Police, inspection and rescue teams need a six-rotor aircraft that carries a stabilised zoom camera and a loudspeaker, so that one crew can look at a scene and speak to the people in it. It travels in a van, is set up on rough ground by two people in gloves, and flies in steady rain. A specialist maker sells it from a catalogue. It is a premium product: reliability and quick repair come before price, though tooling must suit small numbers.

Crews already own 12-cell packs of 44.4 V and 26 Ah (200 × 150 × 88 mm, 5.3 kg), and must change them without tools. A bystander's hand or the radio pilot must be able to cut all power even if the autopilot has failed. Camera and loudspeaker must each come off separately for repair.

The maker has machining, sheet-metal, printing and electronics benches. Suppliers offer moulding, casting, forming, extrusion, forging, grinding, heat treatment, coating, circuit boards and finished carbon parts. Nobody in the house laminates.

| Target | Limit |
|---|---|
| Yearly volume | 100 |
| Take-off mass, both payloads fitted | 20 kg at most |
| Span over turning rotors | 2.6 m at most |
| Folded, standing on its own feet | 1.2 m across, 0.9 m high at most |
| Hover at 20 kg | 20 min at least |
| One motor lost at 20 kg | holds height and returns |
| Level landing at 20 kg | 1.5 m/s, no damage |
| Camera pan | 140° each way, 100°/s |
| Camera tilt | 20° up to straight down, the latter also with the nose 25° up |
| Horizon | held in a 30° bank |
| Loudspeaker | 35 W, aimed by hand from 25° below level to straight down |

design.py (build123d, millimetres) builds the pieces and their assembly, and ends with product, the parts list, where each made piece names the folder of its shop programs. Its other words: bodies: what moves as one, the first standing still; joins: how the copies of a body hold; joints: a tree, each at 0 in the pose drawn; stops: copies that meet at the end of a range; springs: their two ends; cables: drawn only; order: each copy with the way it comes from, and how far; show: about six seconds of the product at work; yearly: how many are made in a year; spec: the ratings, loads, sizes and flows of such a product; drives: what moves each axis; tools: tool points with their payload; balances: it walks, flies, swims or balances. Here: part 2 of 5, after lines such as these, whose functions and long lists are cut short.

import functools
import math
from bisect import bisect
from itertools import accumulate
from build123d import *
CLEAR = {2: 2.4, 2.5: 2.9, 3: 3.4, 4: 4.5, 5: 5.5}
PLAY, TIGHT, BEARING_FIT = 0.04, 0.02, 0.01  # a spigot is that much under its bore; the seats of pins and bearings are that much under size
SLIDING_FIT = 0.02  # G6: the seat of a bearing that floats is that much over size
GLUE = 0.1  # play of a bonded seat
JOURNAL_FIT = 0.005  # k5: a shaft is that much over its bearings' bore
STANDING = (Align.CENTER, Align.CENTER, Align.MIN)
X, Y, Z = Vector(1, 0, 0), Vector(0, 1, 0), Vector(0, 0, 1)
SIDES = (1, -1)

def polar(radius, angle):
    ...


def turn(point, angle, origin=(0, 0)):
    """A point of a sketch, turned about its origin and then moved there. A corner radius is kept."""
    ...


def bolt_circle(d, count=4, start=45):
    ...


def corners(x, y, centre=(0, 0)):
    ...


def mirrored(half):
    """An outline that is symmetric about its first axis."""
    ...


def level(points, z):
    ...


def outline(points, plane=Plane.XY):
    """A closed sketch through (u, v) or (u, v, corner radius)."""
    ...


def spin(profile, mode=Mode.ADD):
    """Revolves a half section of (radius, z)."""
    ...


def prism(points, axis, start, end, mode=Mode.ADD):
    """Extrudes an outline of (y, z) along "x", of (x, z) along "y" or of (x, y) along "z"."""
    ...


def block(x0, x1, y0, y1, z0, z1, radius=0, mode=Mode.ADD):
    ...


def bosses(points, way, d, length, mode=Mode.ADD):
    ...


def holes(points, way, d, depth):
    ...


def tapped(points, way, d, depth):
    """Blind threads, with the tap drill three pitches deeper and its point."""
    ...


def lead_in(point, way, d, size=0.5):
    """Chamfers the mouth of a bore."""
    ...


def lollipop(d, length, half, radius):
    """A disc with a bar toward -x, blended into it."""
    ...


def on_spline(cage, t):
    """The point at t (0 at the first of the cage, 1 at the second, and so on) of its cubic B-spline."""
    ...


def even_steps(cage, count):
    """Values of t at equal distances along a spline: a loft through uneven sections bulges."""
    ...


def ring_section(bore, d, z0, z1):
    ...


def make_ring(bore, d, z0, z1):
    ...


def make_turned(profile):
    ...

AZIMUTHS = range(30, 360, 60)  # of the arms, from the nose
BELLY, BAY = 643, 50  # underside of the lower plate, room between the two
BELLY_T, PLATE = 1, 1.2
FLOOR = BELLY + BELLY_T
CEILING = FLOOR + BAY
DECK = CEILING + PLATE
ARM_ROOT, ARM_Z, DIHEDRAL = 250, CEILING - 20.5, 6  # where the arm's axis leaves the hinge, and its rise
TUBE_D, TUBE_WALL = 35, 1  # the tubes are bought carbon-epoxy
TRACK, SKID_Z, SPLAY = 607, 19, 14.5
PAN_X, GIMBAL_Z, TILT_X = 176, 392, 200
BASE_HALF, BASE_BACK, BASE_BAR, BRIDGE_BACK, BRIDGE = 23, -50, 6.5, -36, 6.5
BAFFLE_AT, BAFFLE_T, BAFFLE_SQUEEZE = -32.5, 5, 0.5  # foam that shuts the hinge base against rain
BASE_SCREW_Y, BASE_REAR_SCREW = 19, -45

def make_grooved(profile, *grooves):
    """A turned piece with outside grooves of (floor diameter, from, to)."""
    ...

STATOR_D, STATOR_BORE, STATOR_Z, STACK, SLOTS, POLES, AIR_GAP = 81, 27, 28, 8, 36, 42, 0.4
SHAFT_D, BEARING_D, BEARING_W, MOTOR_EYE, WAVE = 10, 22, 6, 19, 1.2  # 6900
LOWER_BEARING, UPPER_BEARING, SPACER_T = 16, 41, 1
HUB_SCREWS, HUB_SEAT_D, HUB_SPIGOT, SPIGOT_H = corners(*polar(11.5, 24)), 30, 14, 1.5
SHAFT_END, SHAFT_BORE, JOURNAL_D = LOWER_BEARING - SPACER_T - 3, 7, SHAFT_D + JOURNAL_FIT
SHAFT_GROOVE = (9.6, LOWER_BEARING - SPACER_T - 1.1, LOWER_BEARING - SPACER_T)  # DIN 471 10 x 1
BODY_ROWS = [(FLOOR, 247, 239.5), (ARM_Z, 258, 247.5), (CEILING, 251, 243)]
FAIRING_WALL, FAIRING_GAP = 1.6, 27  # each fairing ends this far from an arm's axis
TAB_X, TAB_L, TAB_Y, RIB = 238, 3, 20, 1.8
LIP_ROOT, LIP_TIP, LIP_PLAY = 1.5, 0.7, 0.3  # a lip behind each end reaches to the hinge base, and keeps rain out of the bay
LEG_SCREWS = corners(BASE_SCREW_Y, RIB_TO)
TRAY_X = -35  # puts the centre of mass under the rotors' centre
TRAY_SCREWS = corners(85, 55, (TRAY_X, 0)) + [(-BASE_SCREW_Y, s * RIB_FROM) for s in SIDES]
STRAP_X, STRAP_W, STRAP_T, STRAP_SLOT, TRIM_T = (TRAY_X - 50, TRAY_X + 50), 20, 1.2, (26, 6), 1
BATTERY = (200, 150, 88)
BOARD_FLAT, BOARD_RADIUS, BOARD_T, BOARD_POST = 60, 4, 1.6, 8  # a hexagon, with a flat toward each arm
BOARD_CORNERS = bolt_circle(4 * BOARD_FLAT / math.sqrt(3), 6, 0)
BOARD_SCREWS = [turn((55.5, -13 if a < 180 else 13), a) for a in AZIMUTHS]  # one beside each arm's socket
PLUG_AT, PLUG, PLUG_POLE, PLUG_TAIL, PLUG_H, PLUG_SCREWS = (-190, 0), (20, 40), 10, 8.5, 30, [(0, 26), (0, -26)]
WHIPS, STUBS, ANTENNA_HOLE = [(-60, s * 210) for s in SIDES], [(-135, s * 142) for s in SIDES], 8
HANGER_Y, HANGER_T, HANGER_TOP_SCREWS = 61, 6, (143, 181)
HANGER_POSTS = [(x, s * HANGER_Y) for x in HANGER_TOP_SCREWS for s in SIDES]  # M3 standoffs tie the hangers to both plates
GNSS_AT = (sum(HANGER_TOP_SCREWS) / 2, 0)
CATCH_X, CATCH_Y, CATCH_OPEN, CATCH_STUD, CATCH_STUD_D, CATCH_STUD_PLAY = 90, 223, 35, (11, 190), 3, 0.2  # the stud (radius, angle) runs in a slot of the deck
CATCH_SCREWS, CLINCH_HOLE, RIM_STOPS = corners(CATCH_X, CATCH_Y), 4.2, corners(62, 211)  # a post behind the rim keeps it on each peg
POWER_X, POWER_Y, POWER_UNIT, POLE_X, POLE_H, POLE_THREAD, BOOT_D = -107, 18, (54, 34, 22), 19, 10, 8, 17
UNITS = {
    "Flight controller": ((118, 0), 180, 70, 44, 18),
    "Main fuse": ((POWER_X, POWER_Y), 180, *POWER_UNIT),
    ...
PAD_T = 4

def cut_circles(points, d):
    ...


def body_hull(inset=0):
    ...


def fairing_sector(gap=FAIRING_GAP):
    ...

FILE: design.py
def make_fairing():
    """One sixth of the tub's faceted wall; its tabs stand in slots of both plates."""
    high, back = CEILING - FLOOR, TAB_X - TAB_L / 2
    tip, across = turn((ARM_ROOT + BAFFLE_AT, -BASE_HALF - LIP_PLAY), 30)
    with BuildPart() as lips:
        for y in (across, -across):
            prism([(tip - 2, y - LIP_TIP / 2), (tip + 40, y - LIP_ROOT / 2), (tip + 40, y + LIP_ROOT / 2), (tip - 2, y + LIP_TIP / 2)], "z", 0, high)
        add(body_hull(FAIRING_WALL / 2), mode=Mode.INTERSECT)
        prism(fairing_sector(BASE_HALF + LIP_PLAY), "z", 0, high, Mode.INTERSECT)
    with BuildPart() as fairing:
        add(body_hull())
        add(body_hull(FAIRING_WALL), mode=Mode.SUBTRACT)
        prism(fairing_sector(), "z", 0, high, Mode.INTERSECT)
        add(lips.part)
        for y in (TAB_Y, -TAB_Y):
            with BuildPart() as rib:
                prism([(back, y - RIB / 2), (260, y - RIB / 2 - 0.25), (260, y + RIB / 2 + 0.25), (back, y + RIB / 2)], "z", -BELLY_T, high + PLATE)
                side = [(back, -BELLY_T), (back + TAB_L, -BELLY_T), (back + TAB_L, 0), *((row[1] - 1, row[0] - FLOOR) for row in BODY_ROWS),
                        (back + TAB_L, high), (back + TAB_L, high + PLATE), (back, high + PLATE)]
                prism(side, "y", y - 5, y + 5, Mode.INTERSECT)
    return fairing.part


# ---------------------------------------------------------------- canopy
# A cage of arches from the middle outward. Each runs from its front foot (x, y) over the front knee,
# the crown and the rear knee (x, y, height over the deck) to its rear foot; last, the reach of the knees' rounding.

CANOPY_WALL, CANOPY_SECTIONS, CANOPY_BULGE = 1.3, 90, 7
CANOPY_ARCHES = [
    ((251, 20), (205, 20, 146), (45, 20, 174), (-222, 20, 72), (-251, 20), 30),
    ((251, 47), (205, 46, 146), (45, 47, 174), (-222, 47, 72), (-251, 47), 30),
    ((251, 53), (204, 53, 146), (45, 55, 174), (-221, 55, 72), (-251, 53), 30),
    ((244, 58), (199, 60, 142), (44, 63, 168), (-216, 61, 74), (-244, 58), 30),
    ((224, 73), (184, 74, 126), (38, 83, 146), (-198, 78, 85), (-222, 74), 30),
    ((192, 92), (164, 88, 108), (25, 96, 120), (-170, 95, 101), (-190, 93), 30),
    ((180, 118), (152, 114, 105), (10, 118, 119), (-158, 117, 106), (-180, 116), 30),
    ((169, 152), (144, 143, 106), (0, 152, 115), (-151, 145, 109), (-172, 152), 26),
    ((165, 180), (141, 160, 106), (0, 173, 112), (-148, 159, 110), (-166, 180), 22),
    ((163, 187), (139, 166, 105), (0, 180, 110), (-146, 164, 109), (-164, 187), 20),
    ((154, 190), (133, 170, 98), (0, 184, 103), (-140, 168, 104), (-155, 190), 18),
    ((113, 200), (90, 183, 83), (0, 187, 93), (-96, 175, 100), (-114, 201), 16),
    ((104, 203), (81, 187, 79), (0, 190, 90), (-86, 179, 98), (-104, 204), 15),
    ((100, 209), (77, 195, 77), (0, 196, 88), (-81, 186, 97), (-100, 209), 15),
    ((82, 216), (66, 210, 61), (0, 209, 72), (-73, 204, 80), (-82, 216), 12),
    ((72, 222), (58, 222, 49), (0, 222, 58), (-65, 222, 60), (-72, 222), 10)]
PANEL_Y, PANEL_LEAN = 217, 7  # the flat of each side blister
NOTCH_Y, NOTCH_HALF = 212, 13  # its recess behind the side latch, with draft
DIMPLE_AT, DIMPLE_R = 231, 21  # behind each of the other four latches
CANOPY_VENTS, CANOPY_VENT_D = [(x, s * y) for x, y in ((-114, 127), (-107, 144), (-126, 141)) for s in SIDES], 10
VENT_PLUG_Z, VENT_PLUG_L = 107.5, 4  # porous plugs let air through and keep rain out
SEAL_T, RIM_GAP, SEAL_OUT, SEAL_IN = 2, 1.4, 0.4, 3.8  # the rim squeezes a foam seal
PEG_D, PEG_R, PEG_Z, PEG_SWEEP, PEG_HOLE = 4, 18, 8, 34, 6  # each catch swings a curved peg through the canopy's side
PEG_HOLES = corners(CATCH_X - 16.4, CATCH_Y)
PEG_HOLE_Z = PEG_Z + (PEG_HOLE - PEG_D) / 2 - 0.2


def arch(row, side):
    foot, knee, crown, rear_knee, rear_foot = (Vector(p[0], side * p[1], *p[2:]) for p in row[:5])
    near = lambda a, b, reach=row[5]: a + (b - a).normalized() * reach
    bulge = lambda a, b: X * (CANOPY_BULGE * (a.X - b.X) / 40)
    roof = lambda b: (crown + b) / 2 + Z * (crown.Z - b.Z) / 12
    wall = lambda a, b: (a + near(b, a)) / 2 + bulge(a, b) * 1.2
    return [foot, wall(foot, knee), near(knee, foot) + bulge(foot, knee), knee, near(knee, crown), roof(knee), crown, roof(rear_knee),
            near(rear_knee, crown), rear_knee, near(rear_knee, rear_foot) + bulge(rear_foot, rear_knee), wall(rear_foot, rear_knee), rear_foot]


@functools.cache
def canopy_body(inset=0, below=-RIM_GAP):
    """The canopy as a solid, inset from its outer face and carried on below the deck."""
    arches = [arch(row, side) for side in (-1, 1) for row in CANOPY_ARCHES[::side]]
    ribs = [list(rib) for rib in zip(*arches)]
    steps, sections = even_steps([sum(a, Vector()) / len(a) for a in arches], CANOPY_SECTIONS), []
    for u in steps:
        here, behind, ahead = ([on_spline(rib, max(u + du, 0)) for rib in ribs] for du in (0, -0.1, 0.1))
        points = []
        for t in (k / 2 for k in range(2 * len(ribs) - 1)):
            point, along = on_spline(here, t), on_spline(here, t + 0.1) - on_spline(here, max(t - 0.1, 0))
            moved = point + along.cross(on_spline(ahead, t) - on_spline(behind, t)).normalized() * inset
            points.append(Vector(moved.X, point.Y, moved.Z) if u in (steps[0], steps[-1]) else moved)
        for end, inner in ((0, 1), (-1, -2)):
            points[end] += (points[end] - points[inner]) * ((points[end].Z + 3) / (points[inner].Z - points[end].Z))
        sections.append(Wire([Edge.make_spline(points, parameters=list(range(len(points)))), Edge.make_line(points[-1], points[0])]))
    lean, notch = math.tan(math.radians(PANEL_LEAN)), NOTCH_HALF + inset * math.tan(math.pi / 8)
    with BuildPart() as body:
        add(Solid.make_loft(sections))
        prism([(s * (PANEL_Y - inset - z * lean), z) for s, z in ((1, -below), (1, 200), (-1, 200), (-1, -below))], "x", -300, 300, Mode.INTERSECT)
        for s in SIDES:
            back = [[(x * (notch + out + z / 40), s * (NOTCH_Y - inset + out - z / 20), z) for x, out in ((-1, 8), (-1, 0), (1, 0), (1, 8))] for z in (-10, 90)]
            add(Solid.make_loft([Wire.make_polygon(points) for points in back], ruled=True), mode=Mode.SUBTRACT)
        with Locations(level(corners(*polar(DIMPLE_AT, AZIMUTHS[0])), -10)):
            Cone(DIMPLE_R + inset, DIMPLE_R + inset + 3, 100, align=STANDING, mode=Mode.SUBTRACT)
    return body.part


def make_canopy():
    with BuildPart() as canopy:
        add(canopy_body())
        add(canopy_body(CANOPY_WALL, 2), mode=Mode.SUBTRACT)
        holes(level(CANOPY_VENTS, 90), Z, CANOPY_VENT_D, 40)
        for x, y in PEG_HOLES:
            holes([(x, y, PEG_HOLE_Z)], Vector(0, -y, 0).normalized(), PEG_HOLE, 20)
    return canopy.part


def make_rim_seal():
    rim = canopy_body().faces().sort_by(Axis.Z)[0].outer_wire().moved(Pos(0, 0, -RIM_GAP))
    faired = lambda wire, spans=50: Face(Wire([Edge.make_spline([wire @ ((k + n / 10) / spans % 1) for n in range(11)]) for k in range(spans)]))
    with BuildPart() as seal:
        with BuildSketch():
            add(faired(rim.offset_2d(SEAL_OUT)))
            add(faired(rim.offset_2d(-SEAL_IN)), mode=Mode.SUBTRACT)
            cut_circles(RIM_STOPS, 7)
        extrude(amount=SEAL_T, dir=Z)
    return seal.part


CATCH_H, CATCH_HUB, CLINCH_SHANK = 11, 5, 0.9
# The screw's shoulder is tightened on the clinch nut; a wave washer under its head gives the catch its friction
CATCH_PIN_D, CATCH_PIN_L, CATCH_WAVE = 4, 6, (4.2, 6.8, 0.15, 1)  # the washer: bore, outside, thickness, free height
CATCH_HEAD = CLINCH_SHANK - PLATE + CATCH_PIN_L


def make_rim_catch():
    """A lever on a captive screw. A thumb on its tail swings the peg out of the canopy; lift on the peg doesn't turn it."""
    with BuildPart() as catch:
        prism([(-24, -5), (12, -5), (12, 0, 2), (5, 6, 4), (-17, 6, 4), (-24, 0, 2)], "z", 0, CATCH_H)
        prism([(-24, 0), (12, 0), (7, CATCH_H, 2), (-21, CATCH_H, 2)], "y", -5, 6, Mode.INTERSECT)
        prism([(-5, 0), (6, 0), (6, CATCH_HUB), (0, CATCH_H), (-5, CATCH_H)], "x", -24, 12, Mode.INTERSECT)
        with BuildSketch(Plane((*polar(PEG_R, 190), PEG_Z), z_dir=(*polar(1, 280), 0))):
            Circle(PEG_D / 2)
        revolve(axis=Axis.Z, revolution_arc=PEG_SWEEP - 10)
        with Locations(Plane((*polar(PEG_R, 180 + PEG_SWEEP), PEG_Z), z_dir=(*polar(1, 270 + PEG_SWEEP), 0))):
            Cone(PEG_D / 2, PEG_D / 4, 2.5, align=STANDING)  # its nose draws the rim down on the seal
        bosses([(*polar(*CATCH_STUD), 0)], -Z, CATCH_STUD_D, PLATE)
        holes([(0, 0, 0)], Z, CATCH_PIN_D + 0.3, CATCH_HUB)
        holes([(0, 0, CATCH_HUB)], Z, 7.4, CATCH_H)
        block(-3.7, 3.7, 0, 7, CATCH_HUB, CATCH_H, mode=Mode.SUBTRACT)
    return catch.part


def make_catch_screw():
    r, end = CATCH_PIN_D / 2, -CATCH_PIN_L - 4
    with BuildPart() as screw:
        spin([(0, 2), (3.1, 2), (3.5, 1.6), (3.5, 0), (r, 0), (r, -CATCH_PIN_L), (1.5, -CATCH_PIN_L), (1.5, end + 0.3), (1.2, end), (0, end)])
        hex_socket(2, 2, 2)
    return screw.part


def make_mirrored_rim_catch():
    with BuildPart() as catch:
        add(make_rim_catch())
        mirror(about=Plane.YZ, mode=Mode.REPLACE)
    return catch.part


# ---------------------------------------------------------------- battery and electronics

TRAY_T, TRAY_LIP, TRAY_RADIUS, TRAY_END, TRAY_SIDE, MAT_T = 1, 18, 1, BATTERY[1] - 10, 60, 5
TRAY_ROOM, LIP_PAD = 3, (56, 12, 4)  # the foam on each lip takes up a pack that is 2 over or under size
TRAY_INSIDE = (BATTERY[0] + 2 * TRAY_ROOM, BATTERY[1] + 2 * TRAY_ROOM)
TRAY_WINDOW = (152, 110)
BATTERY_Z = DECK + TRAY_T + MAT_T


def make_battery_tray():
    with BuildPart() as tray:
        for axis, inside, width in (("y", TRAY_INSIDE[0], TRAY_END), ("x", TRAY_INSIDE[1], TRAY_SIDE)):
            half = inside / 2
            lip = [(half + TRAY_T, 0, TRAY_RADIUS + TRAY_T), (half + TRAY_T, TRAY_LIP), (half, TRAY_LIP), (half, TRAY_T, TRAY_RADIUS)]
            prism([*lip, *((-p[0], *p[1:]) for p in reversed(lip))], axis, -width / 2, width / 2)
        block(-TRAY_WINDOW[0] / 2, TRAY_WINDOW[0] / 2, -TRAY_WINDOW[1] / 2, TRAY_WINDOW[1] / 2, 0, TRAY_T, 20, Mode.SUBTRACT)
        holes([(x - TRAY_X, y, 0) for x, y in TRAY_SCREWS], Z, CLEAR[4], TRAY_T)
    return tray.part


def make_battery_mat():
    with BuildPart() as mat:
        with BuildSketch():
            RectangleRounded(BATTERY[0] - 4, BATTERY[1] - 8, 5)
            RectangleRounded(*TRAY_WINDOW, 20, mode=Mode.SUBTRACT)
            cut_circles([(x - TRAY_X, y) for x, y in TRAY_SCREWS], 9)
        extrude(amount=MAT_T)
    return mat.part


def make_lip_pad():
    with BuildPart() as pad:
        with BuildSketch():
            RectangleRounded(*LIP_PAD[:2], 2)
        extrude(amount=LIP_PAD[2])
    return pad.part


def make_edge_trim():
    """Over the edge of a slot in the deck, where the strap turns."""
    low, high, half = -TRIM_T, PLATE + TRIM_T, STRAP_SLOT[0] / 2 - 1
    with BuildPart() as trim:
        prism([(-3.5, low), (TRIM_T, low, TRIM_T), (TRIM_T, high, TRIM_T), (-3.5, high), (-3.5, PLATE), (0, PLATE), (0, 0), (-3.5, 0)], "x", -half, half)
    return trim.part


def make_damping_pad():
    with BuildPart() as pad:
        with BuildSketch():
            RectangleRounded(*UNITS["Flight controller"][2:4], 4)
        extrude(amount=PAD_T)
    return pad.part


def make_battery():
    with BuildPart() as battery:
        Box(*BATTERY, align=STANDING)
        fillet(battery.edges().filter_by(Axis.X), 5)
        block(-BATTERY[0] / 2 - 4, 0, -16, 16, 50, 70)  # the leads' outlet
    return battery.part


def make_battery_strap():
    low, high, half = CEILING - TRIM_T - BATTERY_Z, BATTERY[2], BATTERY[1] / 2
    loop = lambda out: [(half + out, low - out, TRIM_T + out), (half + out, high + out, 5 + out), (-half - out, high + out, 5 + out), (-half - out, low - out, TRIM_T + out)]
    with BuildPart() as strap:
        prism(loop(STRAP_T), "x", -STRAP_W / 2, STRAP_W / 2)
        prism(loop(0), "x", -STRAP_W / 2, STRAP_W / 2, Mode.SUBTRACT)
        block(-STRAP_W / 2 - 2, STRAP_W / 2 + 2, -14, 14, high + STRAP_T, high + 6, 2)  # buckle
    return strap.part


BOARD_TOP = FLOOR + BOARD_POST + BOARD_T
LUGS, LUG_HOLE, LUG_T, LUG_W, LUG_D, LUG_L = [(-12, PLUG_POLE), (-50, -PLUG_POLE)], 5.3, 2.6, 13, 9.6, 27  # plus and minus
# The battery comes in at two soldered brass terminals. Each screw clamps metal only, under a conical washer, and is reached from above
TERMINAL_H, TERMINAL_PINS, TERMINAL_HOLE = 10, [(2.54 * i, 2.54 * j) for i in range(-2, 3) for j in range(-2, 3)], 1.5
TERMINAL_TURNS, CONE_WASHER, LINK_RISE = (0, 30), (5.3, 11, 1.2), (10, 28)  # the washer: bore, outside, thickness; a link rises between these distances from its unit's terminal
ARM_PINS_R, ARM_PIN_PITCH, ARM_PLUG_W, ARM_PLUG_H, ARM_SOCKET_L, ARM_PLUG_L = 46, 7.2, 15.5, 8.2, 16.4, 16  # XT60 with a signal pin
OUTLETS = {"Converter 5 V": 0, "Converter 12 V": 60, "Converter 24 V": 120}  # fused XT30 sockets, in the corners at these angles
OUTLET_R, SIGNAL_PLUG_R, SIGNAL_PLUG_AT = 60, 57, 300


def arm_plug_outline(inset=0):
    """Its two bevels key it."""
    half, low, high, bevel = ARM_PLUG_W / 2 - inset, inset, ARM_PLUG_H - inset, 2.6 - 0.6 * inset
    return [(-half, low), (half - bevel, low), (half, low + bevel), (half, high - bevel), (half - bevel, high), (-half, high)]


def make_loom_socket():
    """From its two power pins, on the board's top."""
    with BuildPart() as socket:
        prism(arm_plug_outline(), "x", 2.5, ARM_SOCKET_L)
        prism(arm_plug_outline(1), "x", ARM_SOCKET_L - 7, ARM_SOCKET_L, Mode.SUBTRACT)
        for s in SIDES:
            bosses([(0, s * ARM_PIN_PITCH / 2, ARM_PLUG_H / 2)], -Z, 2.5, ARM_PLUG_H / 2 + BOARD_T + 1)
            bosses([(-1.8, s * ARM_PIN_PITCH / 2, ARM_PLUG_H / 2)], X, 3.5, 4.3)
    return socket.part


def make_loom_plug():
    with BuildPart() as plug:
        prism(arm_plug_outline(0.99), "x", ARM_SOCKET_L - 6.5, ARM_SOCKET_L)
        prism(arm_plug_outline(), "x", ARM_SOCKET_L, ARM_SOCKET_L + ARM_PLUG_L)
    return plug.part


def make_cable_lug():
    with BuildPart() as lug:
        extrude(lollipop(LUG_W, 12, LUG_D / 2 - 0.5, 3), LUG_T)
        bosses([(-11, 0, LUG_D / 2)], -X, LUG_D, LUG_L - 11)
        holes([(0, 0, 0)], Z, LUG_HOLE, LUG_T)
    return lug.part


def make_board_terminal():
    with BuildPart() as terminal:
        block(-LUG_W / 2, LUG_W / 2, -LUG_W / 2, LUG_W / 2, 0, TERMINAL_H)
        bosses(level(TERMINAL_PINS, 0), -Z, TERMINAL_HOLE - 0.2, BOARD_T + 1.5)
        holes([(0, 0, TERMINAL_H)], -Z, 5, POLE_THREAD)
    return terminal.part


def make_power_link(board_x):
    """From the front terminal of fuse or switch, up to the board's. Being braid, it takes up their scatter."""
    run, up, (foot, knee) = board_x - POWER_X - POLE_X, BOARD_TOP + TERMINAL_H - FLOOR - POLE_H, LINK_RISE
    shift = LUG_T * math.tan(math.atan2(up, knee - foot) / 2)
    with BuildPart() as strap:
        prism([(-LUG_W, 0), (foot, 0, 4 + LUG_T), (knee, up, 4), (run + LUG_W, up), (run + LUG_W, up + LUG_T), (knee - shift, up + LUG_T, 4 + LUG_T), (foot - shift, LUG_T, 4), (-LUG_W, LUG_T)], "y", -LUG_W, LUG_W)
        with BuildSketch():
            SlotCenterPoint((run / 2, 0), (run, 0), LUG_W)
            cut_circles([(0, 0), (run, 0)], LUG_HOLE)
        extrude(amount=up + LUG_T, mode=Mode.INTERSECT)
    return strap.part


def make_terminal_boot():
    """It grips the washer; the lead leaves toward -x."""
    rim, grip, top = BOOT_D / 2, CONE_WASHER[1] / 2 - 0.15, LUG_T + 4.4
    with BuildPart() as boot:
        spin([(LUG_W / 2 + 0.2, 0), (rim, 0), (rim, LUG_T + 1), (grip + 1.2, LUG_T + 2), (grip + 1.2, top + 1, 1), (0, top + 1), (0, top), (grip, top), (grip, LUG_T), (LUG_W / 2 + 0.2, LUG_T)])
        block(-BOOT_D, 0, -LUG_W / 2 - 0.3, LUG_W / 2 + 0.3, 0, LUG_T + 0.2, mode=Mode.SUBTRACT)
    return boot.part


def make_power_board():
    with BuildPart() as board:
        with BuildSketch():
            add(outline([(*p, BOARD_RADIUS) for p in BOARD_CORNERS]))
            cut_circles(BOARD_SCREWS, 3.2)
            cut_circles([turn(pin, a, at) for at, a in zip(LUGS, TERMINAL_TURNS) for pin in TERMINAL_PINS], TERMINAL_HOLE)
            cut_circles([turn((ARM_PINS_R, s * ARM_PIN_PITCH / 2), a) for a in AZIMUTHS for s in SIDES], 2.7)
            with PolarLocations(ARM_PINS_R + 3.65, len(AZIMUTHS), start_angle=AZIMUTHS[0]):  # the signal pins
                SlotOverall(2, 1, rotation=90, mode=Mode.SUBTRACT)
        extrude(amount=BOARD_T)
    return board.part


def make_unit(length, width, height, finned=True, screwed=True):
    """A cased unit with a row of sockets at each end and two M3 threads below."""
    with BuildPart() as unit:
        block(-length / 2, length / 2, -width / 2, width / 2, 0, height, 3)
        for s in SIDES:
            block(s * length / 2, s * (length / 2 + 3), 4 - width / 2, width / 2 - 4, 3, height - 3)
        if finned:
            with Locations((0, 0, height)), GridLocations(1, 5, 1, int(width / 5) - 1):
                Box(length, 2.5, 4, mode=Mode.SUBTRACT)
        if screwed:
            holes([(s * (length / 2 - 7), 0, 0) for s in SIDES], Z, 3, 6)
    return unit.part


def make_power_unit(finned):
    y, room = POWER_Y - PLUG_POLE, BOOT_D / 2 + 0.5
    with BuildPart() as unit:
        add(make_unit(*POWER_UNIT, finned=finned))
        for s in SIDES:
            block(s * (POLE_X - room), s * POWER_UNIT[0], y - room, POWER_UNIT[1], POLE_H, POWER_UNIT[2], mode=Mode.SUBTRACT)
        holes([(s * POLE_X, y, POLE_H) for s in SIDES], -Z, 5, POLE_THREAD)
    return unit.part


MAST_H, MAST_L, MAST_TOP, MAST_WALL, MAST_T, GNSS_SCREWS = 80, 50, 20, 1.5, 3, [(0, 12), (0, -12)]

def make_mast():
    """A trestle on the hangers' four posts; it sways at about 200 Hz, over rotor and blade frequency."""
    toe, end = HANGER_Y - 6, MAST_L / 2
    trapezium = lambda foot, low, top, high, *radius: [(-foot, low, *radius), (foot, low, *radius), (top, high, *radius), (-top, high, *radius)]
    with BuildPart() as mast:
        prism(trapezium(toe, 0, MAST_TOP, MAST_H), "x", -end, end)
        for s in SIDES:
            block(-end, end, s * (toe - 3), s * (HANGER_Y + 6), 0, MAST_T)
        prism(trapezium(toe - 1.7, 0, MAST_TOP - 0.4, MAST_H - MAST_T), "x", MAST_WALL - end, end - MAST_WALL, Mode.SUBTRACT)
        prism(trapezium(toe - 13, 8, MAST_TOP - 5, MAST_H - 10, 5), "x", -end, end, Mode.SUBTRACT)
        prism(trapezium(end - 9, 10, end - 9, MAST_H - 10, 6), "y", -toe, toe, Mode.SUBTRACT)
        holes([(x - GNSS_AT[0], y, 0) for x, y in HANGER_POSTS], Z, CLEAR[3], MAST_T)
        holes(level(GNSS_SCREWS, MAST_H), -Z, CLEAR[3], MAST_T)
        holes([(0, 0, MAST_H)], -Z, 14, MAST_T)  # for the lead and its plug
    return mast.part


def make_gnss_receiver():
    with BuildPart() as receiver:
        spin([(0, 0), (30, 0, 2), (30, 15, 7), (0, 15)])
        holes(level(GNSS_SCREWS, 0), Z, 3, 6)
    return receiver.part


def battery_plug_nose():
    """Bevelled on the side of the minus pole."""
    x, y = PLUG[0] / 2 - 2, PLUG[1] / 2 - 2
    return [(-x, y, 2), (x, y, 2), (x, 5 - y), (x - 5, -y), (5 - x, -y), (-x, 5 - y)]


def make_battery_socket():
    x, y, ear = PLUG[0] / 2, PLUG[1] / 2, PLUG_SCREWS[0][1] + 5
    with BuildPart() as socket:
        block(-x, x, -y, y, -PLUG_TAIL, 12, 2)
        block(-x, x, -ear, ear, 0, 3, 4)
        prism(battery_plug_nose(), "z", 0, 12, Mode.SUBTRACT)
        holes(level(PLUG_SCREWS, 0), Z, CLEAR[3], 3)
    return socket.part


def make_battery_plug():
    with BuildPart() as plug:
        prism(battery_plug_nose(), "z", 0, 12)
        block(-PLUG[0] / 2, PLUG[0] / 2, -PLUG[1] / 2, PLUG[1] / 2, 12, PLUG_H, 2)
    return plug.part


SOCKET_THREAD, SOCKET_BACK, SOCKET_NOSE = 8, 12, (-2.5, -8.5)


def make_payload_socket(d):
    """A round panel socket; its flange lies under z = 0."""
    r, (flange, mouth) = d / 2, SOCKET_NOSE
    with BuildPart() as socket:
        spin([(0, SOCKET_BACK), (r - 1.5, SOCKET_BACK), (r - 1.5, SOCKET_THREAD), (r, SOCKET_THREAD), (r, 0), (r + 1.5, 0), (r + 1.5, flange), (r, flange), (r, mouth),
              (r - 1.5, mouth), (r - 1.5, flange), (0, flange)])
        block(r - 2.5, r - 1, -0.7, 0.7, mouth, flange)  # key
    return socket.part


def make_payload_plug(d, reach):
    """Its ring screws on the socket."""
    r, (flange, mouth) = d / 2, SOCKET_NOSE
    with BuildPart() as plug:
        spin([(0, flange), (r - 1.6, flange), (r - 1.6, mouth), (r, mouth), (r, flange - 1), (r + 1.5, flange - 1), (r + 1.5, mouth - 3), (r + 0.5, mouth - 3),
              (r + 0.5, 10 - reach), (4.5, 6 - reach), (4.5, -reach), (0, -reach)])
        block(r - 2.6, r - 1, -0.8, 0.8, mouth, flange, mode=Mode.SUBTRACT)
    return plug.part


def make_antenna(profile):
    """Hangs from z = 0 on an M8 bulkhead thread."""
    return make_turned([(0, 10), (ANTENNA_HOLE / 2, 10), (ANTENNA_HOLE / 2, 0), *profile])


WHIP_SECTION = [(9, 0), (8, -160, 20), (3.5, -200, 20), (3.3, -258, 2), (0, -258)]
STUB_SECTION = [(9, 0), (9, -137, 2), (0, -137)]

# ---------------------------------------------------------------- landing gear
# Tee, leg and sleeve are drawn along the leg, from the skid's axis.

SKID_D, SKID_WALL, SKID_L, LEG_D = 20, 1.5, 528, 30
# Each tee slides in its leg on a polyurethane spring, from 150 N, which carries the standing aircraft, to 1050 N.
STROKE, STEM_D, STEM_BORE, STEM_FLOOR, STEM_TOP, STEM_PLAY = 24, 23, 20, 13, 106, 0.1
BUFFER_D, BUFFER_BORE, BUFFER_L, PUCK_H = 16, 6.5, 78, 12  # the spring as fitted; it is 85 long when free
STRUT_PIN_D, STRUT_PIN_L, STRUT_PIN_AT = 5, 27.4, 98  # it runs in slots of the stem, and keeps the skid from turning and from falling out
TEE_STEP, TEE_SPIGOT, LINER_LIP = 11, 15, 2
LINER_FROM = TEE_SPIGOT + STROKE
LEG_FROM, LEG_TO, SLEEVE_D = LINER_FROM + LINER_LIP, 582, 35
LEG_REACH = (BELLY - SKID_Z) / math.cos(math.radians(SPLAY))
LEG_TOP_Y = TRACK / 2 - LEG_REACH * math.sin(math.radians(SPLAY))
TEE_TOP, TEE_EYE, SKIRT_BORE = 43, 12.5, LEG_D + 0.6
NECK_D, NECK_BORE, NECK_FROM, NECK_TO, NECK_BOLT, NECK_HOLE, MOUNT_FACE = 22, 18, 591, 634, 621, 4.1, 608
MOUNT_HALF, MOUNT_BLOCK, MOUNT_FLANGE, MOUNT_TOE, SLEEVE_STEP = 24, 14, 3, 7, 4.5
MOUNT_SCREWS = (ARM_ROOT + BASE_REAR_SCREW - LEG_TOP_Y, LEG_SCREWS[0][1] - LEG_TOP_Y)  # shared with a hinge base, and with a rib and a standoff
STEM_R, SPIGOT_R, LINER_R = (STEM_D - STEM_PLAY) / 2, SKIRT_BORE / 2 - GLUE, (LEG_D - 2 * TUBE_WALL - GLUE) / 2
TEE_SECTION = [(0, -TEE_EYE), (SLEEVE_D / 2, -TEE_EYE), (SLEEVE_D / 2, TEE_STEP), (SPIGOT_R, TEE_STEP), (SPIGOT_R, TEE_SPIGOT), (STEM_R + 0.8, TEE_SPIGOT), (STEM_R, TEE_SPIGOT + 0.8),
               (STEM_R, STEM_TOP - 0.5), (STEM_R - 0.5, STEM_TOP), (STEM_BORE / 2, STEM_TOP), (STEM_BORE / 2, STEM_FLOOR), (0, STEM_FLOOR)]
LINER_SECTION = [(STEM_D / 2 + 1, LINER_FROM), (LEG_D / 2, LINER_FROM), (LEG_D / 2, LEG_FROM), (LINER_R, LEG_FROM), (LINER_R, STEM_TOP - 0.5), (LINER_R - 0.5, STEM_TOP),
                 (STEM_D / 2, STEM_TOP), (STEM_D / 2, LINER_FROM + 1)]
PUCK_R, PUCK_FROM = STEM_BORE / 2 - 0.1, STEM_FLOOR + BUFFER_L
PUCK_SECTION = [(0, PUCK_FROM), (PUCK_R, PUCK_FROM), (PUCK_R, PUCK_FROM + PUCK_H - 0.5), (PUCK_R - 0.5, PUCK_FROM + PUCK_H), (0, PUCK_FROM + PUCK_H)]
STRUT_PIN_R = (STRUT_PIN_D - PLAY) / 2
STRUT_PIN_SECTION = [(0, 0), (STRUT_PIN_R - 0.3, 0), (STRUT_PIN_R, 0.3), (STRUT_PIN_R, STRUT_PIN_L - 0.3), (STRUT_PIN_R - 0.3, STRUT_PIN_L), (0, STRUT_PIN_L)]
STEM_SLOT = ((0, 0, STRUT_PIN_AT - (STROKE + 1) / 2), STROKE + 1 + STRUT_PIN_D + 0.05, STRUT_PIN_D + 0.05)  # middle, length, width
SLEEVE_SECTION = [(LEG_D / 2 + 0.5, LEG_TO - 32), (SLEEVE_D / 2 - 0.6, LEG_TO - 32), (SLEEVE_D / 2, LEG_TO - 31.4), (SLEEVE_D / 2, NECK_FROM - 1), (SLEEVE_D / 2 - 1, NECK_FROM),
                  (NECK_D / 2 - 0.03, NECK_FROM), (NECK_D / 2 - 0.03, NECK_TO - 0.8), (NECK_D / 2 - 0.8, NECK_TO), (NECK_BORE / 2, NECK_TO), (NECK_BORE / 2, NECK_FROM - SLEEVE_STEP), (LEG_D / 2 - 1, NECK_FROM - SLEEVE_STEP),
                  (LEG_D / 2 - 1, LEG_TO), ((LEG_D + GLUE) / 2, LEG_TO), ((LEG_D + GLUE) / 2, LEG_TO - 31.55)]
CAP_D, CAP_BORE, CAP_L, CAP_END, CAP_GROOVES = 2 * SKID_Z, 0.97 * SKID_D, 52, 6, (13, 26, 39)


def make_leg_tube():
    return make_ring(LEG_D - 2 * TUBE_WALL, LEG_D, LEG_FROM, LEG_TO)


def make_skid_tube():
    return make_ring(SKID_D - 2 * SKID_WALL, SKID_D, -SKID_L / 2, SKID_L / 2)


def cut_cheeks():
    """They run in to the eye round the skid."""
    flank = 15
    toe = TEE_EYE * math.tan(math.radians(45 - flank / 2))
    half = [(toe, -TEE_EYE, TEE_EYE - 0.5), turn((0, 2 * STEM_TOP), -flank, (toe, -TEE_EYE))]
    prism([*half, *((-p[0], *p[1:]) for p in reversed(half))], "x", -SLEEVE_D, SLEEVE_D, Mode.INTERSECT)


def make_tee():
    with BuildPart() as tee:
        spin(TEE_SECTION)
        cut_cheeks()
        holes([(-SLEEVE_D, 0, 0)], X, SKID_D + GLUE, 2 * SLEEVE_D)
        with BuildSketch(Plane(STEM_SLOT[0], x_dir=Z, z_dir=X)):
            SlotOverall(*STEM_SLOT[1:])
        extrude(amount=STEM_D, both=True, mode=Mode.SUBTRACT)
    return tee.part


def make_tee_skirt():
    """The tee's cup, into which the leg sinks."""
    with BuildPart() as skirt:
        spin([(SKIRT_BORE / 2, TEE_STEP), (SLEEVE_D / 2, TEE_STEP), (SLEEVE_D / 2, TEE_TOP - 0.6), (SLEEVE_D / 2 - 0.6, TEE_TOP), (SKIRT_BORE / 2, TEE_TOP)])
        cut_cheeks()
        holes([(0, 0, TEE_SPIGOT + 1)], -Y, 2, SLEEVE_D)  # drain
    return skirt.part


def make_cross_drilled(section):
    with BuildPart() as piece:
        spin(section)
        holes([(-LEG_D, 0, STRUT_PIN_AT)], X, STRUT_PIN_D, 2 * LEG_D)
    return piece.part


def make_strut_liner():
    """The stem's bearing. Its lip carries the leg, and the leg shuts the pin in."""
    return make_cross_drilled(LINER_SECTION)


def make_strut_puck():
    return make_cross_drilled(PUCK_SECTION)


def make_strut_pin():
    return make_turned(STRUT_PIN_SECTION)


def make_leg_sleeve():
    with BuildPart() as sleeve:
        spin(SLEEVE_SECTION)
        holes([(-NECK_D, 0, NECK_BOLT)], X, NECK_HOLE, 2 * NECK_D)
    return sleeve.part


def on_leg(across, along):
    """(y, z) in the leg mount of a place on the leg."""
    return turn((across, along - LEG_REACH), SPLAY)


def make_leg_mount():
    inner, outer, under = MOUNT_SCREWS[1] - 6, MOUNT_SCREWS[0] + 6, -MOUNT_FLANGE
    heel = -MOUNT_BLOCK / polar(1, SPLAY)[0] - under * math.tan(math.radians(SPLAY))  # where the block meets the flange
    bore, up = (0, *on_leg(0, MOUNT_FACE)), Vector(0, *turn((0, 1), SPLAY))
    with BuildPart() as mount:
        block(-MOUNT_HALF, MOUNT_HALF, inner, outer, under, 0, 5)
        wedge = [(*on_leg(MOUNT_BLOCK, NECK_TO - 3), 5.5), (outer, -MOUNT_TOE), (outer, 0)]  # leads a landing's twist to the hinge base
        prism([(-21, 0), (-21, under), (heel, under, 5.5), on_leg(-MOUNT_BLOCK, MOUNT_FACE), on_leg(MOUNT_BLOCK, MOUNT_FACE), *wedge], "x", -MOUNT_BLOCK, MOUNT_BLOCK)
        holes([bore], up, NECK_D, NECK_TO - MOUNT_FACE + 1)
        lead_in(bore, up, NECK_D)
        holes([(-MOUNT_BLOCK, *on_leg(0, NECK_BOLT))], X, NECK_HOLE, 2 * MOUNT_BLOCK)
        holes([(s * BASE_SCREW_Y, y, 0) for y in MOUNT_SCREWS for s in SIDES], -Z, CLEAR[4], MOUNT_FLANGE)
    return mount.part


def make_skid_cap():
    rim = CAP_D / 2
    grooves = [p for z in CAP_GROOVES for p in ((rim, z - 2.5, 2), (rim - 3.5, z - 1), (rim - 3.5, z + 1), (rim, z + 2.5, 2))]
    return make_turned([(0, 0), (rim - 6, 0), (rim, 5, 3), *grooves, (rim, CAP_L, 3), (CAP_BORE / 2, CAP_L), (CAP_BORE / 2, CAP_END), (0, CAP_END)])


# ---------------------------------------------------------------- gimbal drives, alike from outside
# z runs from the fixed face to the output face.

DRIVE_D, DRIVE_L, DRIVE_FOOT, DRIVE_ROOM, DRIVE_ROOM_D = 48, 26, 9, 6, 34
DRIVE_FIXED_PCD, DRIVE_OUT_PCD, DRIVE_SPIGOT, DRIVE_FACE = 40, 20, 11, 4
DRIVE_SHAFT_D, DRIVE_BORE, DRIVE_BEARING_D, DRIVE_BEARING_W = 8, 5, 16, 5  # 688
DRIVE_CEILING, DRIVE_SEAT = DRIVE_L - DRIVE_FACE, DRIVE_BEARING_D - BEARING_FIT
DRIVE_BEARINGS = (DRIVE_ROOM, DRIVE_CEILING - SPACER_T - DRIVE_BEARING_W)
DRIVE_STATOR_D, DRIVE_STATOR_BORE, DRIVE_STATOR_Z, DRIVE_STACK, DRIVE_RING_D = 40, 20, 12.3, 6, 45
DRIVE_RING_Z = (DRIVE_STATOR_Z - 0.5, DRIVE_STATOR_Z + DRIVE_STACK + 0.5)
ENCODER_SCREWS, ENCODER_T = [(0, 13.5), (0, -13.5)], 1.2
DRIVE_LEAD_HOLE, DRIVE_LEAD_D, DRIVE_JOURNAL_D = (14, 0), 3.8, DRIVE_SHAFT_D + JOURNAL_FIT
DRIVE_EYE, DRIVE_WAVE, DRIVE_SLIDE = 14, 0.9, DRIVE_BEARING_D + SLIDING_FIT  # the front bearing floats on a wave washer
# A finger on a ring in the bell meets pins in the base, so that the harness can't be wound up. Pan and tilt share one base, with the holes for both.
DRIVE_SPANS = {"pan": (-168, 168), "roll": (-48, 48), "tilt": (-123, 33)}  # the controller keeps 3 inside them; tilt holds straight down with the nose 30 up
FINGER_AT, FINGER_REACH, END_PIN_R, END_PIN_D, END_PIN_L = 30, 12, 21, 2, 10  # the reach is from the finger's middle to a pin's, in degrees
STOP_RING_D, STOP_RING_T, STOP_RING_EAR, BELL_MOUTH = 46.5, 1, 3, DRIVE_FOOT + 0.5
END_PINS = {name: [(FINGER_AT + low - FINGER_REACH) % 360, (FINGER_AT + high + FINGER_REACH) % 360] for name, (low, high) in DRIVE_SPANS.items()}
END_PIN_HOLES, ROLL_PIN_HOLES = ([polar(END_PIN_R, a) for a in sorted(set(angles))] for angles in (END_PINS["pan"] + END_PINS["tilt"], END_PINS["roll"]))
ENCODER_SOCKETS, ENCODER_SOCKET_Z = [(5.25, 9.75), (-5.25, -9.75)], 3  # the harness comes in at one, and goes on from the other
DRIVE_BASE_SECTION = [
    (DRIVE_ROOM_D / 2, 0), (DRIVE_D / 2 - 0.4, 0), (DRIVE_D / 2, 0.4), (DRIVE_D / 2, DRIVE_FOOT), (DRIVE_STATOR_BORE / 2 + 1, DRIVE_FOOT), (DRIVE_STATOR_BORE / 2 + 1, DRIVE_STATOR_Z),
    (DRIVE_STATOR_BORE / 2 - 0.03, DRIVE_STATOR_Z), (DRIVE_STATOR_BORE / 2 - 0.03, DRIVE_CEILING - 2), (DRIVE_STATOR_BORE / 2 - 0.5, DRIVE_CEILING - 1.5),
    (DRIVE_BEARING_D / 2 + 0.3, DRIVE_CEILING - 1.5), (DRIVE_SLIDE / 2, DRIVE_CEILING - 1.8), (DRIVE_SLIDE / 2, DRIVE_BEARINGS[1] - DRIVE_WAVE), (DRIVE_EYE / 2, DRIVE_BEARINGS[1] - DRIVE_WAVE),
    (DRIVE_EYE / 2, DRIVE_ROOM + DRIVE_BEARING_W), (DRIVE_SEAT / 2, DRIVE_ROOM + DRIVE_BEARING_W), (DRIVE_SEAT / 2, DRIVE_ROOM + 0.3),
    (DRIVE_BEARING_D / 2 + 0.3, DRIVE_ROOM), (DRIVE_ROOM_D / 2, DRIVE_ROOM)]
BELL_SKIRT = [
    (DRIVE_RING_D / 2 - 0.8, DRIVE_CEILING), (DRIVE_RING_D / 2 - 0.8, DRIVE_RING_Z[1]), (DRIVE_RING_D / 2 + 0.03, DRIVE_RING_Z[1]), (DRIVE_RING_D / 2 + 0.03, BELL_MOUTH + STOP_RING_T),
    (STOP_RING_D / 2, BELL_MOUTH + STOP_RING_T), (STOP_RING_D / 2, BELL_MOUTH), (DRIVE_D / 2, BELL_MOUTH), (DRIVE_D / 2, DRIVE_L - 0.6), (DRIVE_D / 2 - 0.6, DRIVE_L)]
DRIVE_BELL_SECTION = [*BELL_SKIRT, (DRIVE_SHAFT_D / 2 + 0.3, DRIVE_L), (DRIVE_SHAFT_D / 2 - 0.015, DRIVE_L - 0.3), (DRIVE_SHAFT_D / 2 - 0.015, DRIVE_CEILING)]
SHAFT_MOUTH, DRIVE_SHAFT_ENDS = 0.6, (1.5, DRIVE_L + SPIGOT_H)  # both mouths of the bore are bevelled, for the harness
DRIVE_SHAFT_SECTION = [
    (DRIVE_BORE / 2 + SHAFT_MOUTH, DRIVE_SHAFT_ENDS[0]), (DRIVE_SHAFT_D / 2 - 0.3, DRIVE_SHAFT_ENDS[0]), (DRIVE_JOURNAL_D / 2, DRIVE_SHAFT_ENDS[0] + 0.3), (DRIVE_JOURNAL_D / 2, DRIVE_L),
    ((DRIVE_SPIGOT - PLAY) / 2, DRIVE_L), ((DRIVE_SPIGOT - PLAY) / 2, DRIVE_SHAFT_ENDS[1] - 0.3), (DRIVE_SPIGOT / 2 - 0.3, DRIVE_SHAFT_ENDS[1]),
    (DRIVE_BORE / 2 + SHAFT_MOUTH, DRIVE_SHAFT_ENDS[1]), (DRIVE_BORE / 2, DRIVE_SHAFT_ENDS[1] - SHAFT_MOUTH), (DRIVE_BORE / 2, DRIVE_SHAFT_ENDS[0] + SHAFT_MOUTH)]
DRIVE_SPACER_SECTION = ring_section(DRIVE_SHAFT_D + 0.1, 10.4, DRIVE_ROOM + DRIVE_BEARING_W, DRIVE_BEARINGS[1])
DRIVE_SHAFT_GROOVE = (7.6, DRIVE_ROOM - SPACER_T - 0.9, DRIVE_ROOM - SPACER_T)  # DIN 471 8 x 0.8
DRIVE_FIXED, DRIVE_OUT = bolt_circle(DRIVE_FIXED_PCD), bolt_circle(DRIVE_OUT_PCD)
# The roll drive carries camera, yoke and tilt drive overhung. Its two 6900 bearings stand 22 apart: the front one takes 51 N a g of the 1270 that it bears.
# Its base reaches back into the pan arm's cup, and the yoke is screwed to a flange of its hardened shaft.
ROLL_BEARINGS, ROLL_STEM_D, ROLL_STEM_TOP, ROLL_FLANGE_D, ROLL_FLANGE_Z = (-8, 14), 34, 19.5, 26, (21, 24.8)
ROLL_STATOR_BORE, ROLL_STATOR_Z, ROLL_STACK, ROLL_YOKE, ROLL_TURNS = 25, DRIVE_RING_Z[0], 7, 30, 2.2
ROLL_LEAD_HOLE, ROLL_LEAD_D, ROLL_ENCODER_THREAD, ROLL_BELL_EYE, ROLL_SHAFT_END = (14.5, 0), 3, 4, 12, ROLL_BEARINGS[0] - DRIVE_ROOM + DRIVE_SHAFT_ENDS[0]
ROLL_STEM_R, ROLL_SEAT_R, ROLL_SLIDE_R, ROLL_SPIGOT_R = (ROLL_STEM_D - PLAY) / 2, (BEARING_D - BEARING_FIT) / 2, (BEARING_D + SLIDING_FIT) / 2, (DRIVE_SPIGOT - PLAY) / 2
ROLL_BASE_SECTION = [
    (BEARING_D / 2 + 0.3, ROLL_BEARINGS[0]), (ROLL_STEM_R - 0.3, ROLL_BEARINGS[0]), (ROLL_STEM_R, ROLL_BEARINGS[0] + 0.3), (ROLL_STEM_R, 0), (DRIVE_D / 2 - 0.4, 0), (DRIVE_D / 2, 0.4),
    (DRIVE_D / 2, DRIVE_FOOT), (ROLL_STATOR_BORE / 2 + 0.5, DRIVE_FOOT), (ROLL_STATOR_BORE / 2 + 0.5, ROLL_STATOR_Z), (ROLL_STATOR_BORE / 2 - 0.03, ROLL_STATOR_Z),
    (ROLL_STATOR_BORE / 2 - 0.03, ROLL_STEM_TOP - 0.3), (ROLL_STATOR_BORE / 2 - 0.3, ROLL_STEM_TOP), (BEARING_D / 2 + 0.3, ROLL_STEM_TOP), (ROLL_SLIDE_R, ROLL_STEM_TOP - 0.3),
    (ROLL_SLIDE_R, ROLL_BEARINGS[1] - WAVE), (MOTOR_EYE / 2, ROLL_BEARINGS[1] - WAVE), (MOTOR_EYE / 2, ROLL_BEARINGS[0] + BEARING_W), (ROLL_SEAT_R, ROLL_BEARINGS[0] + BEARING_W), (ROLL_SEAT_R, ROLL_BEARINGS[0] + 0.3)]
ROLL_BELL_SECTION = [*BELL_SKIRT, (ROLL_BELL_EYE / 2, DRIVE_L), (ROLL_BELL_EYE / 2, ROLL_FLANGE_Z[1]), (ROLL_FLANGE_D / 2 - 0.015, ROLL_FLANGE_Z[1]),
                     (ROLL_FLANGE_D / 2 - 0.015, DRIVE_CEILING + 0.3), (ROLL_FLANGE_D / 2 + 0.3, DRIVE_CEILING)]
ROLL_SHAFT_SECTION = [
    (SHAFT_BORE / 2 + SHAFT_MOUTH, ROLL_SHAFT_END), (SHAFT_D / 2 - 0.5, ROLL_SHAFT_END), (JOURNAL_D / 2, ROLL_SHAFT_END + 0.5), (JOURNAL_D / 2, ROLL_FLANGE_Z[0]), (ROLL_FLANGE_D / 2, ROLL_FLANGE_Z[0]),
    (ROLL_FLANGE_D / 2, ROLL_FLANGE_Z[1]), (ROLL_SPIGOT_R, ROLL_FLANGE_Z[1]), (ROLL_SPIGOT_R, DRIVE_SHAFT_ENDS[1] - 0.3), (DRIVE_SPIGOT / 2 - 0.3, DRIVE_SHAFT_ENDS[1]),
    (SHAFT_BORE / 2 + SHAFT_MOUTH, DRIVE_SHAFT_ENDS[1]), (SHAFT_BORE / 2, DRIVE_SHAFT_ENDS[1] - SHAFT_MOUTH), (SHAFT_BORE / 2, ROLL_SHAFT_END + SHAFT_MOUTH)]
ROLL_SHAFT_GROOVE = (SHAFT_GROOVE[0], ROLL_BEARINGS[0] - SPACER_T - 1.1, ROLL_BEARINGS[0] - SPACER_T)
ROLL_SPACER_SECTION = ring_section(SHAFT_D + 0.1, 12.5, ROLL_BEARINGS[0] + BEARING_W, ROLL_BEARINGS[1])


def make_drive_base():
    with BuildPart() as base:
        spin(DRIVE_BASE_SECTION)
        holes(level(DRIVE_FIXED, 0), Z, 2.5, DRIVE_FOOT)
        holes(level(ENCODER_SCREWS, 0), Z, 2, DRIVE_FOOT)
        holes(level([DRIVE_LEAD_HOLE], 0), Z, DRIVE_LEAD_D, DRIVE_FOOT)
        holes(level(END_PIN_HOLES, 0), Z, END_PIN_D - TIGHT, DRIVE_FOOT)
    return base.part


def make_roll_base():
    with BuildPart() as base:
        spin(ROLL_BASE_SECTION)
        holes(level(DRIVE_FIXED, 0), Z, 2.5, DRIVE_FOOT)
        tapped(level(ENCODER_SCREWS, ROLL_BEARINGS[0]), Z, 2, ROLL_ENCODER_THREAD)
        holes(level([ROLL_LEAD_HOLE], DRIVE_FOOT), -Z, ROLL_LEAD_D, DRIVE_L)
        holes(level(ROLL_PIN_HOLES, 0), Z, END_PIN_D - TIGHT, DRIVE_FOOT)
    return base.part


def make_drive_bell(section=DRIVE_BELL_SECTION, hole=3):
    with BuildPart() as bell:
        spin(section)
        holes(level(DRIVE_OUT, DRIVE_L), -Z, hole, DRIVE_FACE)
        with Locations(Rot(0, 0, FINGER_AT) * Pos(DRIVE_D / 2, 0, BELL_MOUTH)):  # for the stop ring's ear
            Box(4, STOP_RING_EAR, STOP_RING_T, align=STANDING, mode=Mode.SUBTRACT)
    return bell.part


def make_roll_bell():
    return make_drive_bell(ROLL_BELL_SECTION, CLEAR[3])


def make_stop_ring():
    half = FINGER_REACH - math.degrees(math.asin(END_PIN_D / 2 / END_PIN_R))
    with BuildSketch() as room:  # where the pins run
        Circle(END_PIN_R + END_PIN_D / 2 + 0.2)
        add(outline([(0, 0), polar(DRIVE_D, FINGER_AT - half), polar(DRIVE_D, FINGER_AT + half)]), mode=Mode.SUBTRACT)
        Circle(DRIVE_STATOR_D / 2 + AIR_GAP)
    with BuildPart() as ring:
        with BuildSketch():
            Circle((STOP_RING_D - GLUE) / 2)
            Rectangle(DRIVE_D / 2 - 0.1, STOP_RING_EAR - GLUE, rotation=FINGER_AT, align=(Align.MIN, Align.CENTER))
            add(room.sketch, mode=Mode.SUBTRACT)
        extrude(amount=STOP_RING_T)
    return ring.part


def make_drive_spacer():
    return make_turned(DRIVE_SPACER_SECTION)


def make_drive_shaft():
    return make_grooved(DRIVE_SHAFT_SECTION, DRIVE_SHAFT_GROOVE)


def make_roll_spacer():
    return make_turned(ROLL_SPACER_SECTION)


def make_roll_shaft():
    with BuildPart() as shaft:
        add(make_grooved(ROLL_SHAFT_SECTION, ROLL_SHAFT_GROOVE))
        holes(level(DRIVE_OUT, DRIVE_L), -Z, 3, DRIVE_L)
    return shaft.part


def make_encoder_board():
    with BuildPart() as board:
        spin(ring_section(17, DRIVE_ROOM_D - 1, DRIVE_ROOM - ENCODER_T, DRIVE_ROOM))
        block(-12.5, -8.6, -2, 2, 2, DRIVE_ROOM - ENCODER_T)  # sensor, beside the magnet
        for x, y in ENCODER_SOCKETS:
            block(x - 2.25, x + 2.25, y - 1.5, y + 1.5, ENCODER_SOCKET_Z, DRIVE_ROOM - ENCODER_T)
        holes(level(ENCODER_SCREWS, 0), Z, 2.2, DRIVE_ROOM)
    return board.part


# ---------------------------------------------------------------- gimbal mount; drawn from the pan axis

# Eight hollow balls of 1.7 N a mm carry 1.8 kg at 14 Hz, and pass on a tenth of the rotors' 47 Hz. The upper plate has 8 of room to sway between the hangers
DAMPER_Z, DAMPER_H, DAMPER_PLATE = 531, 16, 1.5
LOWER_DAMPER_PLATE = 2.5  # its ears carry the gimbal well beyond the hangers' feet
DAMPER_D, DAMPER_WALL, DAMPER_HOLE, DAMPER_FLANGE, DAMPER_BORE, SWAY = 18, 1.2, 8, (11, 2), 5.5, 8
BOX_Z = DAMPER_Z + DAMPER_H + DAMPER_PLATE
CLEAR_DAMPERS = [(x, s * y) for x, y in ((71, 77), (-78, 89)) for s in SIDES]
BLACK_DAMPERS = [(x, s * y) for x, y in ((56, 63), (-60, 76)) for s in SIDES]
HANGER_FOOT_SCREWS = (-33, 8)
BOX_X, BOX_HALF, BOX_H, BOX_WALL, BOX_FINS, BOX_FIN_PITCH = (-81, 62), 44, 25, 1.5, 15, 5
BOX_SCREWS = [(x, s * (BOX_HALF - 4.5)) for x in (BOX_X[0] + 4.5, BOX_X[1] - 4.5) for s in SIDES]
BOX_INLET, GROMMET_HOLE, BOX_GROOVE, BOX_GROOVE_W = (-50, 0), 10, 1.2, 3
BOX_CUTS, BOX_CUT_W, BOX_CUT_DEEP = [sum(BOX_X) / 2 + 12 * k for k in range(-5, 6)], 1.5, 0.8  # across the ribs
BOX_PLUGS = [(-39.5, s * 27.5) for s in SIDES]  # two screws shut the holes over the controller's service buttons
CONTROLLER_SCREWS, CONTROLLER_POST = corners(45, 28, (-10, 0)), 8
PAN_TOP = 526
COLLAR_H, COLLAR_FLOOR = DAMPER_Z + DAMPER_H - PAN_TOP, 1.5
COLLAR_SECTION = [(DRIVE_ROOM_D / 2, 0), (DRIVE_D / 2 - 0.5, 0), (DRIVE_D / 2, 0.5), (DRIVE_D / 2, COLLAR_H), (DRIVE_ROOM_D / 2, COLLAR_H)]


def make_damper_plate(waist, heel, window, thickness):
    """Four ears round a waist. A window is open to the front."""
    front = window or [(64, 0), (66, 52, 6)]
    half = [(88, 79, 5), (76, 91, 5), (48, 72, 8), (36, waist, 12), (heel, waist, 12), (-54, 85, 8), (-82, 103, 5), (-95, 89, 5), (-70, 62, 6), (-85, 46, 5), (-85, 0)]
    with BuildPart() as plate:
        with BuildSketch():
            add(outline(mirrored([*front, *half])))
            cut_circles(CLEAR_DAMPERS + BLACK_DAMPERS, DAMPER_HOLE)
            if window:
                cut_circles([(x, s * HANGER_Y) for x in HANGER_FOOT_SCREWS for s in SIDES], CLEAR[3])
                cut_circles(BOX_SCREWS[:2], 7)  # for the driver
            else:
                cut_circles(BOX_SCREWS + CONTROLLER_SCREWS, CLEAR[3])
                cut_circles(DRIVE_FIXED, CLEAR[2.5])
                cut_circles([(0, 0)], 20)
        extrude(amount=thickness)
    return plate.part


def make_lower_damper_plate():
    return make_damper_plate(HANGER_Y + 6, -40, [(-71, 50, 20), (64, 50, 6)], LOWER_DAMPER_PLATE)


def make_upper_damper_plate():
    return make_damper_plate(HANGER_Y - HANGER_T / 2 - SWAY, -46, None, DAMPER_PLATE)


def make_damper():
    """As the gimbal's weight leaves it. A flange at each end is pulled through its plate."""
    rim, seat, neck, bore, lip = DAMPER_D / 2, DAMPER_FLANGE[0] / 2, DAMPER_HOLE / 2 + 0.1, DAMPER_BORE / 2, DAMPER_FLANGE[1]
    inside = [(rim - DAMPER_WALL, 5.5, 3 - DAMPER_WALL), (rim - DAMPER_WALL - 4, 1.5), (bore, 1.5)]
    half = lambda plate: [*inside, (bore, -plate - lip), (seat, -plate - lip, 1), (seat, -plate), (neck, -plate), (neck, 0), (seat, 0), (seat, 1.5), (rim, 5, 3)]
    return make_turned([*half(LOWER_DAMPER_PLATE), *((p[0], DAMPER_H - p[1], *p[2:]) for p in reversed(half(DAMPER_PLATE)))])


HANGER_H, HANGER_THREAD = BELLY - DAMPER_Z, 5.5


def make_hanger():
    post, brace = (x - PAN_X for x in HANGER_TOP_SCREWS)
    toe = HANGER_FOOT_SCREWS[1] + 7
    with BuildPart() as hanger:
        side = [(post - 5, 0), (toe, 0), (toe, 5), (toe - 4, 9, 2), (post + 6, 9, 14), (post + 6, 66, 10), (brace + 5, HANGER_H - 12), (brace + 5, HANGER_H), (post - 5, HANGER_H)]
        prism(side, "z", 0, HANGER_T)
        prism([(post + 4, 73, 3), (brace - 1, HANGER_H - 8, 2), (post + 4, HANGER_H - 8, 3)], "z", 0, HANGER_T, Mode.SUBTRACT)
        tapped([(x, HANGER_H, HANGER_T / 2) for x in (post, brace)], -Y, 3, HANGER_THREAD)
        tapped([(x, 0, HANGER_T / 2) for x in HANGER_FOOT_SCREWS], Y, 3, HANGER_THREAD)
    return hanger.part


def make_control_box():
    back, front = BOX_X
    bulge = lambda y, *step: [*step, (-24, y + 4, 6), (-28, y, 6)]
    y, post = BOX_HALF - BOX_WALL, 8.5  # a post in each corner takes a screw
    corner = lambda end, way: [(end + way * BOX_WALL, BOX_HALF - post, 4.2), (end + way * post, BOX_HALF - post, 2), (end + way * post, y, 4.2)]
    with BuildPart() as box:
        prism(mirrored([(front, BOX_HALF, 5), *bulge(BOX_HALF, (20, BOX_HALF, 3.2), (20, BOX_HALF + 4)), (back, BOX_HALF, 5)]), "z", 0, BOX_H)
        prism(mirrored([*corner(front, -1), *bulge(y, (18.5, y), (13.5, y + 4, 6)), *corner(back, 1)[::-1]]), "z", 0, BOX_H - BOX_GROOVE - PLATE, Mode.SUBTRACT)
        with Locations((0, 0, BOX_H)), GridLocations(1, BOX_FIN_PITCH, 1, BOX_FINS):
            Box(200, BOX_GROOVE_W, 2 * BOX_GROOVE, mode=Mode.SUBTRACT)
        with Locations([(x, 0, BOX_H) for x in BOX_CUTS]):
            Box(BOX_CUT_W, 200, 2 * BOX_CUT_DEEP, mode=Mode.SUBTRACT)
        tapped(level(BOX_SCREWS, 0), Z, 3, 6)
        bosses(level(BOX_PLUGS, BOX_H - BOX_GROOVE), -Z, 7, 4)
        holes(level(BOX_PLUGS, BOX_H), -Z, 8, BOX_GROOVE)
        holes(level(BOX_PLUGS, BOX_H), -Z, 2.5, BOX_GROOVE + 4)
        holes([(*BOX_INLET, BOX_H)], -Z, GROMMET_HOLE, 3)
        holes([(*BOX_INLET, BOX_H)], -Z, GROMMET_HOLE + 5, BOX_GROOVE)
    return box.part


def make_gimbal_controller():
    with BuildPart() as board:
        block(-60, 40, -33, 33, 0, BOARD_T, 3)
        holes(level(CONTROLLER_SCREWS, 0), Z, 3.2, BOARD_T)
        with Locations((-10, 0, BOARD_T)), GridLocations(22, 30, 3, 2):
            Box(12, 12, 2, align=STANDING)
        block(BOX_INLET[0] - 2.5, BOX_INLET[0] + 2.5, -4, 4, BOARD_T, 6)  # its plug passes the inlet
    return board.part


def make_pan_collar():
    with BuildPart() as collar:
        spin(COLLAR_SECTION)
        with BuildSketch(Plane.XY.offset(COLLAR_FLOOR)):  # thinned between the screws
            for a in range(0, 360, 90):
                SlotArc(Edge.make_circle(DRIVE_ROOM_D / 2, start_angle=a - 20, end_angle=a + 20), 11)
        extrude(amount=COLLAR_H, mode=Mode.SUBTRACT)
        holes(level(DRIVE_FIXED, 0), Z, CLEAR[2.5], COLLAR_H)
    return collar.part


# ---------------------------------------------------------------- gimbal arms

PAN_FACE = PAN_TOP - DRIVE_L - GIMBAL_Z  # heights from the roll axis, x from the pan axis
ROLL_BACK, ROLL_CUP, PAN_CUP, CUP_BORE, CUP_WALL, PAN_ARM_HALF, PAN_ARM_BACK = -90, 22, 16, 45, 3, 9, -103
ROLL_FACE = PAN_X + ROLL_BACK + DRIVE_L - TILT_X  # from the tilt axis
HARNESS_WAY = [(-18, PAN_FACE - 9), (-48, PAN_FACE - 9), (-96, 56), (-96, 33), (-100, 21)]
HARNESS_SLOT, HARNESS_FLOOR, HARNESS_COVER, HARNESS_SLEEVE = 5.6, 3, 3, 5
CAP_FLOOR, CAP_SPIGOT = 1, CUP_BORE + 0.08  # a blade goes under the cap's bevelled rim
